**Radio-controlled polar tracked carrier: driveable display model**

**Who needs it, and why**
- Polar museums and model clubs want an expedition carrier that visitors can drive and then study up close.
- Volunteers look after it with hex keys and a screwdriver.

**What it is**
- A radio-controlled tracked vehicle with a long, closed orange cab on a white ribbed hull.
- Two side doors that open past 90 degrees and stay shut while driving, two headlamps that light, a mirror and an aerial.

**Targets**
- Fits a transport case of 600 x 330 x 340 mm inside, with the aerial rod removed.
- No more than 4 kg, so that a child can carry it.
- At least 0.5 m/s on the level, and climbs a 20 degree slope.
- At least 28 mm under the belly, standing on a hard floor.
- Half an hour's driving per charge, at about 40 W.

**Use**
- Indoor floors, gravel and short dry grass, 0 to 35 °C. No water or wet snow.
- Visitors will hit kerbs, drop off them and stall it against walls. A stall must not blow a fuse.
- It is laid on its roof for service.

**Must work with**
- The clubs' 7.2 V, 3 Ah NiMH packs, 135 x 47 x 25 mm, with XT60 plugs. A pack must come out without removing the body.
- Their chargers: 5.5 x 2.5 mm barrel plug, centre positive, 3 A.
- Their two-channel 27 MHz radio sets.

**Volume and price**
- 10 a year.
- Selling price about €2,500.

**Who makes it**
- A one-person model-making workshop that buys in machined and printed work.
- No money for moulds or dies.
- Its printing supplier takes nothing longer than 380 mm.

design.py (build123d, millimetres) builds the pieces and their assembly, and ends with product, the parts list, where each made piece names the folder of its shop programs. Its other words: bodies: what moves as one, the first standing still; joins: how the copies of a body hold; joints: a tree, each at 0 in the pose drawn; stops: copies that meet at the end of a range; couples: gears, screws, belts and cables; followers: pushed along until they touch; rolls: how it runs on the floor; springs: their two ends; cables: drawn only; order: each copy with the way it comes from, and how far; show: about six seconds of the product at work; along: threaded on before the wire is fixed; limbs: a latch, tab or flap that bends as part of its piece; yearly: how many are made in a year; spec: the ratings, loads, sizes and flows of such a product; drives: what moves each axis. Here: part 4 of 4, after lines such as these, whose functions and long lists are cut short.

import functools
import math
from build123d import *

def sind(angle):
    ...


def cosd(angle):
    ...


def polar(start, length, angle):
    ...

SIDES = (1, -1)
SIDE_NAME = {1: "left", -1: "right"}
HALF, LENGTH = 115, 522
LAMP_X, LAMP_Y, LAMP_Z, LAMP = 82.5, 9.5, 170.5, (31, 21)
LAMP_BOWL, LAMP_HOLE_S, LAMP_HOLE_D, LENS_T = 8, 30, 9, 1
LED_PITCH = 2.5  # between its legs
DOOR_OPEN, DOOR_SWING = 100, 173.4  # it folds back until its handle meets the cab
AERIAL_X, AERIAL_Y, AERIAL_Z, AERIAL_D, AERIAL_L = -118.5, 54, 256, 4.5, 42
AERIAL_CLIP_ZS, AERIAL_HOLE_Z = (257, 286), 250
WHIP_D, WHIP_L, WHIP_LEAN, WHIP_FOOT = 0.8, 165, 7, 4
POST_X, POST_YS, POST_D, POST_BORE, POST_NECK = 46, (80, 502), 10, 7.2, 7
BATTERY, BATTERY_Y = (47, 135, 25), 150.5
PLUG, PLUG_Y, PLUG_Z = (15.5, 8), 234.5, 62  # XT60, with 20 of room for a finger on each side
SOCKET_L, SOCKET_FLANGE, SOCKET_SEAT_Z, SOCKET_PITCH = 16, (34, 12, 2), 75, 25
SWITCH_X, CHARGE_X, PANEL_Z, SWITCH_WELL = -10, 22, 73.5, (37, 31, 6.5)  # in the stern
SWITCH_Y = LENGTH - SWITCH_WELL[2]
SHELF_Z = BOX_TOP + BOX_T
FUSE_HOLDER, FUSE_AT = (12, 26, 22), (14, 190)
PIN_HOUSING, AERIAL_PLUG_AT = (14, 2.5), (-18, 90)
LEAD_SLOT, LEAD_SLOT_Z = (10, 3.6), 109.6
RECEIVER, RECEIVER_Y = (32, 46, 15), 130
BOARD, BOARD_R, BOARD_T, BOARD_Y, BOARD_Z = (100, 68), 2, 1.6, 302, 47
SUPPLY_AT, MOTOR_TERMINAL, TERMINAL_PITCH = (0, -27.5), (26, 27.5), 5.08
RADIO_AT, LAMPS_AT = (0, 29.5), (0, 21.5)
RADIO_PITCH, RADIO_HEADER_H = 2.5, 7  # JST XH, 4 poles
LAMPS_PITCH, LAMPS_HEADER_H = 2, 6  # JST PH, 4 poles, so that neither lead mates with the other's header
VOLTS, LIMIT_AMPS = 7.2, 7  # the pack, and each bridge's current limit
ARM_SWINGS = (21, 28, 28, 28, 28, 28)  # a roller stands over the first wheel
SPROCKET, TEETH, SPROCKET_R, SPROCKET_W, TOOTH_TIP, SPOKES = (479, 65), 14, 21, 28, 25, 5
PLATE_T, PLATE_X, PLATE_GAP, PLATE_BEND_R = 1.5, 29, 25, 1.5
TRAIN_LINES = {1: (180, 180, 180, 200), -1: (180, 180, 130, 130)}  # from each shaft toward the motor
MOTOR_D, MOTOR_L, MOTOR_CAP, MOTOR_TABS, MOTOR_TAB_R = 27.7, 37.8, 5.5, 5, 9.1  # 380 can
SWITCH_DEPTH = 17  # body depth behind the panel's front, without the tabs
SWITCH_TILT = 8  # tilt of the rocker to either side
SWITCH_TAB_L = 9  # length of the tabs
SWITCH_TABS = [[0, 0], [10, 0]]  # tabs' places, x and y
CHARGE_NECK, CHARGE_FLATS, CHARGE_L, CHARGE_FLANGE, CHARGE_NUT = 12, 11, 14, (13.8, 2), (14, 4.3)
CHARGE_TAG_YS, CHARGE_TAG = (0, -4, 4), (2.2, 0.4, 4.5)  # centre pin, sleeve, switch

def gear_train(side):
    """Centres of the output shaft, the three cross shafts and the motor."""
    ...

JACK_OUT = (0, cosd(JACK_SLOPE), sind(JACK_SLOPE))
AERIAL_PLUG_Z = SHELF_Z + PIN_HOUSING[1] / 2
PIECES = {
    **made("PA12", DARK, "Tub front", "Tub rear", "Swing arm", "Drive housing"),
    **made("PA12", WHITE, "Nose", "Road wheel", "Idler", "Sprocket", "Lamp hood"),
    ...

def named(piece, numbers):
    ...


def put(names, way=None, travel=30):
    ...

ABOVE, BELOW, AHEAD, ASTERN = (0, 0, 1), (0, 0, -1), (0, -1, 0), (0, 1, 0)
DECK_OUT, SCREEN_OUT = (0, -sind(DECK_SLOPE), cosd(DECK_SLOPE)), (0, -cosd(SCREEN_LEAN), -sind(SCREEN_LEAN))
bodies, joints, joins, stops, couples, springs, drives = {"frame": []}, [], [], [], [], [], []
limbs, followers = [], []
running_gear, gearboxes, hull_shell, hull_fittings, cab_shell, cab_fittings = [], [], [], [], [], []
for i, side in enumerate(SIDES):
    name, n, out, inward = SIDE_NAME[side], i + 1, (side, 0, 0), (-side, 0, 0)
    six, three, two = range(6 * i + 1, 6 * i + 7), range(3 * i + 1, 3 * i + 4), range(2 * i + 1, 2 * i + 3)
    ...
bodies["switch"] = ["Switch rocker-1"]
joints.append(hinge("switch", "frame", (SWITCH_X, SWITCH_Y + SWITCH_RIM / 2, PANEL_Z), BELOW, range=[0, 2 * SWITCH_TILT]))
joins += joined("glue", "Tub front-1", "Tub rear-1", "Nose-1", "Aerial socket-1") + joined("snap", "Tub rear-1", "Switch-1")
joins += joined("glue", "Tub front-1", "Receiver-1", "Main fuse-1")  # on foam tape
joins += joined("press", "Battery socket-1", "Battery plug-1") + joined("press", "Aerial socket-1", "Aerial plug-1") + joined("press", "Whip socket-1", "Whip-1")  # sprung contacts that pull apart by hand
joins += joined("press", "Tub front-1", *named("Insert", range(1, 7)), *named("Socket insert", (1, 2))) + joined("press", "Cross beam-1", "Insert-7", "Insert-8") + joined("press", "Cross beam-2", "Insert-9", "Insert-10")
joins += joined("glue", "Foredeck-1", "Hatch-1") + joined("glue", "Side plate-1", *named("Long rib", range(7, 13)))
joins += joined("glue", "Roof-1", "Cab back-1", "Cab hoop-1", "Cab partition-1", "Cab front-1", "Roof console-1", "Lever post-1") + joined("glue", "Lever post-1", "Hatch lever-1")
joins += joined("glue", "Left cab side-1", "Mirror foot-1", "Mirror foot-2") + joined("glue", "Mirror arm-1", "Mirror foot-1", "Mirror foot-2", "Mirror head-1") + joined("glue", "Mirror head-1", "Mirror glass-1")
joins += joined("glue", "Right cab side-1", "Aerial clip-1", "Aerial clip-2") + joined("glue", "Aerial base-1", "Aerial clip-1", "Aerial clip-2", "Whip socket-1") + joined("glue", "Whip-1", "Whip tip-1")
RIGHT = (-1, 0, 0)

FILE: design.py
order = [
    put("Tub front-1"), put(named("Jack insert", (1, 2)), tuple(-c for c in JACK_OUT), 10), put("Tub rear-1", ASTERN), put("Nose-1", (0, -1, -1)),
    put([*named("Insert", range(1, 5)), *named("Socket insert", (1, 2))], ABOVE), put(named("Insert", (5, 6)), BELOW),
    *running_gear, *gearboxes, {"put": named("Track", (1, 2)), "in_place": "wound"},  # laid round the wheels and closed with the last pin
    put(["Switch-1", "Switch rocker-1"], ASTERN, 40), put(["Charging socket-1", "Charging contacts-1"], ASTERN), {"put": ["Charging nut-1"], "path": [[0, -17.5, 0], [0, 0, 35]]},
    put(["Controller-1", "Receiver-1", "Main fuse-1", "Aerial socket-1", "Battery socket-1"], ABOVE, 50),
    put([*named("Board screw", range(1, 5)), *named("Socket screw", (1, 2))], ABOVE), put("Aerial plug-1", RIGHT, 10),
    put("Battery-1", BELOW), put("Battery plug-1", BELOW, 35), put("Battery lid-1", BELOW), put(named("Lid screw", (1, 2)), BELOW),
    {"group": "cab", "steps": [
        put("Roof-1"), put(["Cab back-1", "Cab hoop-1", "Cab partition-1"], BELOW), put("Cab front-1", AHEAD), *cab_shell,  # painted here
        put(["Roof console-1", "Lever post-1"], BELOW), put("Hatch lever-1", BELOW), *cab_fittings,
        put(named("Mirror foot", (1, 2)), (1, 0, 0)), put("Mirror arm-1", (1, 0, 0)), put("Mirror head-1", ASTERN), put("Mirror glass-1", ASTERN),
        {"group": "aerial base", "steps": [put("Aerial base-1"), put("Whip socket-1", BELOW)]}, put(named("Aerial clip", (1, 2)), RIGHT), put("@aerial base", ABOVE, 50),
        put("Whip-1", ABOVE, 50), put("Whip tip-1", (0, sind(WHIP_LEAN), cosd(WHIP_LEAN))),
    ]},
    {"group": "body", "steps": [
        put("Hull side-1"), put("Hull doubler-1", RIGHT), put(named("Bulkhead", (1, 2)), RIGHT), put(named("Overhang floor", (1, 2)), BELOW), put("Bow plate-1", AHEAD), put("Stern plate-1", ASTERN),
        put("Foredeck-1", RIGHT, 230), put("Hull doubler-2", RIGHT), put("Hull side-2", RIGHT), put(named("Skirt", (1, 2)), BELOW), put(named("Mud flap", (1, 2)), BELOW), *hull_shell,  # painted here
        put(named("Cross beam", (1, 2)), ABOVE, 100), put(named("Insert", range(7, 11)), BELOW), *hull_fittings, put("Hatch-1", DECK_OUT), put("Side plate-1", RIGHT), put("@cab", ABOVE),
    ]},
    put("@body", ABOVE, 40), put(named("Body screw", range(1, 5)), BELOW, 70),
]

# Rails: 7.2 V from the NiMH pack, 6 A running and 14 A at most, through the XT60 plug, the 15 A main fuse and the 16 A switch to J1; 5 V, 70 mA from regulator U2, behind F3, D13 and C13.
# Left motor: F1 (10 A), driver U3, bridge Q1 to Q4, shunt R9, limiter U5, J2, two 1.5 mm2 leads. Right motor: F2 (10 A), driver U4, bridge Q5 to Q8, shunt R18, limiter U6, J3, two 1.5 mm2 leads.
# Each limiter holds its motor to 7 A, so that neither a start nor a jam blows a fuse. Both inputs of a bridge low short its motor, which is the only brake; there are no encoders.
# U1 reads both currents, the pack's voltage and the board's temperature, and shuts off a motor that draws over 4 A for 20 s or is at the limit for 2 s; its firmware is left out
# Receiver: 5 V, throttle, steering and ground on J4 (JST XH), four cores; its aerial lead goes to the whip's socket through a 1-pole plug. Headlamps: Q9 and J5 (JST PH), two cores each.
# Lamp and aerial leads are tied to the front cross beam, and have slack behind it to lift the body. Ties, push-on tabs and the plugs on J4 and J5 aren't drawn
# The switch in the stern lies in the positive lead and cuts both drives. The socket beside it charges the pack in place, at 3 A, centre plus, through the main fuse. All three fuses are changed with the body off.
RED_WIRE, BLACK_WIRE, TERMINAL_Z = "red rubber", "black rubber", BOARD_Z + BOARD_T + 4
PACK_END, SUPPLY_Y, TERMINAL_Y = BATTERY_Y + BATTERY[1] / 2, BOARD_Y + SUPPLY_AT[1] - 5, BOARD_Y + MOTOR_TERMINAL[1] + 5
POLE, LOOM_XS, LOOM_Z = 3.6, (18.5, 21.5, 24.5), 88
SOCKET_PLUS, SOCKET_MINUS = [(0, PLUG_Y + way * POLE, PLUG_Z + SOCKET_L) for way in (-1, 1)]
SWITCH_OUT, SWITCH_IN = [(SWITCH_X + x, SWITCH_Y - SWITCH_DEPTH - SWITCH_TAB_L, PANEL_Z) for x, _ in SWITCH_TABS]
CHARGE_PLUS, CHARGE_MINUS = [(CHARGE_X, LENGTH - CHARGE_L - CHARGE_TAG[2], PANEL_Z - y) for y in CHARGE_TAG_YS[:2]]
FUSE_ENDS = [(FUSE_AT[0], FUSE_AT[1] + way * FUSE_HOLDER[1] / 2, SHELF_Z + 4.5) for way in (1, -1)]
AERIAL_ENDS = [(AERIAL_PLUG_AT[0] + way * PIN_HOUSING[0], AERIAL_PLUG_AT[1], AERIAL_PLUG_Z) for way in (1, -1)]


def cable(d, finish, *points):
    return {"d": d, "finish": finish, "through": [["frame", list(at), list(way)] for at, way in points]}


def loom(lane, way):
    """The leads to the stern pass over the left motor and behind the right one."""
    return [((LOOM_XS[lane], y, LOOM_Z), way) for y in (330, 440)[::way[1]]]


def motor_lead(side, way, finish):
    u, v = polar(gear_train(side)[-1], MOTOR_TAB_R, TRAIN_LINES[side][-1] + 90 * way)
    x, y, z = side * (PLATE_X - MOTOR_L - MOTOR_TABS + 1), SPROCKET[0] + u, SPROCKET[1] + v
    return cable(2.2, finish, ((way * TERMINAL_PITCH / 2 - side * MOTOR_TERMINAL[0], TERMINAL_Y, TERMINAL_Z), ASTERN), ((x, 392, z), ASTERN), ((x, y - 1.4, z), ASTERN))


def lamp_lead(side, way, finish):
    x, apart = side * LAMP_X, side * way * LED_PITCH / 2
    led, plug = (x + apart, LAMP_Y + LAMP_BOWL + 5, LAMP_Z), (side * (1 + way / 2) * LAMPS_PITCH, BOARD_Y + LAMPS_AT[1], BOARD_Z + BOARD_T + LAMPS_HEADER_H)
    loops = [((side * x + apart, y, z), ASTERN) for x, y, z in ((LAMP_X, POST_YS[0] - 4, LEAD_SLOT_Z), (LAMP_X, POST_YS[0] + 4, LEAD_SLOT_Z), (70, 115, 125), (40, 160, 165), (25, 215, 125), (10, 265, 150))]
    return cable(1.1, finish, (led, ASTERN), ((x + apart, 36, 166), (0, 1, -0.6)), ((x + apart, 56, 130), (0, 0.3, -1)), *loops, (plug, BELOW))


def radio_lead(pin, finish):
    x = (pin - 1.5) * RADIO_PITCH
    socket, plug = (x, RECEIVER_Y + RECEIVER[1] / 2 - 5, SHELF_Z + RECEIVER[2] - 4), (x, BOARD_Y + RADIO_AT[1], BOARD_Z + BOARD_T + RADIO_HEADER_H)
    return cable(1.1, finish, (socket, ABOVE), ((x / 2 - 16, 175, 97), ASTERN), ((x / 2 - 16, 315, 90), ASTERN), (plug, BELOW))


cables = [
    cable(2.2, RED_WIRE, ((14, PACK_END, 46), ASTERN), ((20, 234, 45), ASTERN), ((12, 244, 44.5), RIGHT), ((2, 238, 44.5), (-0.3, -1, 0)), ((0, PLUG_Y - POLE, PLUG_Z - 8), ABOVE)),
    cable(2.2, BLACK_WIRE, ((-14, PACK_END, 46), ASTERN), ((-20, 234, 45), ASTERN), ((-12, 243, 44.5), (1, 0, 0)), ((0, PLUG_Y + POLE, PLUG_Z - 8), ABOVE)),
    cable(2.2, RED_WIRE, (SOCKET_PLUS, ABOVE), ((5, 223, 87), (0.5, -1, 0)), (FUSE_ENDS[0], AHEAD)),
    cable(2.2, RED_WIRE, (FUSE_ENDS[1], AHEAD), ((24, 167, 76), (1, 0, 0.3)), ((34, 180, 82), ASTERN), *loom(2, ASTERN), ((10, 468, 78), (-1, 1, -0.4)), (SWITCH_IN, ASTERN)),
    cable(2.2, RED_WIRE, (SWITCH_OUT, AHEAD), ((4, 462, 84), (1, -0.8, 0.3)), *loom(0, AHEAD), ((-TERMINAL_PITCH / 2, 268, 74), AHEAD), ((-TERMINAL_PITCH / 2, 258, 63), BELOW), ((-TERMINAL_PITCH / 2, SUPPLY_Y, TERMINAL_Z), ASTERN)),
    cable(2.2, BLACK_WIRE, (SOCKET_MINUS, ABOVE), ((1, 247, 87), ASTERN), ((TERMINAL_PITCH / 2, 257, 66), BELOW), ((TERMINAL_PITCH / 2, SUPPLY_Y, TERMINAL_Z), ASTERN)),
    cable(1.6, RED_WIRE, (CHARGE_PLUS, AHEAD), ((20, 486, 70), (-0.3, -1, -0.2)), ((10, 477, 68), RIGHT), (SWITCH_IN, ASTERN)),
    cable(1.6, BLACK_WIRE, (CHARGE_MINUS, AHEAD), *loom(1, AHEAD), ((8, 252, 92), (-0.5, -1, 0)), (SOCKET_MINUS, BELOW)),
    *[motor_lead(side, way, finish) for side in SIDES for way, finish in ((1, RED_WIRE), (-1, BLACK_WIRE))],
    *[radio_lead(pin, finish) for pin, finish in enumerate((RED_WIRE, "white rubber", "yellow rubber", BLACK_WIRE))],
    *[lamp_lead(side, way, finish) for side in SIDES for way, finish in ((1, RED_WIRE), (-1, BLACK_WIRE))],
    cable(
        0.8, BLACK_WIRE, ((AERIAL_X, AERIAL_Y, AERIAL_Z), BELOW), ((AERIAL_X, AERIAL_Y, AERIAL_HOLE_Z + 3.5), BELOW), ((-HALF, AERIAL_Y, AERIAL_HOLE_Z), (1, 0, 0)),
        ((-109, AERIAL_Y, AERIAL_HOLE_Z - 7), BELOW), ((-108, 56, 175), BELOW), *[((-LAMP_X - 3.2, POST_YS[0] + dy, LEAD_SLOT_Z), ASTERN) for dy in (-4, 4)],
        ((-92, 130, 130), ASTERN), ((-70, 175, 155), (1, 0, 0)), ((-52, 110, 110), (0, -0.6, -1)), (AERIAL_ENDS[1], (1, 0, 0)),
    ),
    cable(0.8, BLACK_WIRE, (AERIAL_ENDS[0], (1, 0, 0)), ((8, RECEIVER_Y - RECEIVER[1] / 2, SHELF_Z + 7), ASTERN)),
]


def arms(*stations):
    return {f"{SIDE_NAME[side]} arm {k}": swing * (k in stations) for side in SIDES for k, swing in enumerate(ARM_SWINGS, 1)}


product = {
    "name": "Radio-controlled polar tracked carrier",
    "yearly": 10,
    "pieces": PIECES,
    "bodies": bodies,
    "joins": joins,
    "joints": joints,
    "stops": stops,
    "couples": couples,
    "limbs": limbs,
    "followers": followers,
    "springs": springs,
    "drives": drives,
    "rolls": {"along": [0, -1, 0], "wheels": [["left sprocket", "Sprocket-1"], ["right sprocket", "Sprocket-2"]]},
    "cables": cables,
    "order": order,
    "show": [
        {"move": {"switch": 2 * SWITCH_TILT, "left handle": 90, "right handle": 90}, "seconds": 0.4},
        {"move": {"left door": DOOR_OPEN, "right door": DOOR_OPEN}, "seconds": 0.8},
        {"move": {"left door": 0, "right door": 0}, "seconds": 0.6},
        {"move": {"left handle": 0, "right handle": 0}, "light": True, "seconds": 0.3},
        {"move": {"roll": 90, **arms(1, 2)}, "seconds": 0.8, "steady": True},
        {"move": {"roll": 180, **arms(3, 4)}, "seconds": 0.8, "steady": True},
        {"move": {"roll": 270, **arms(5, 6)}, "seconds": 0.8, "steady": True},
        {"move": {"roll": 0, **arms()}, "seconds": 1.6},
    ],
    "spec": {"grams": 3000, "volts": VOLTS, "watts": 40, "run_hours": 0.5},
}
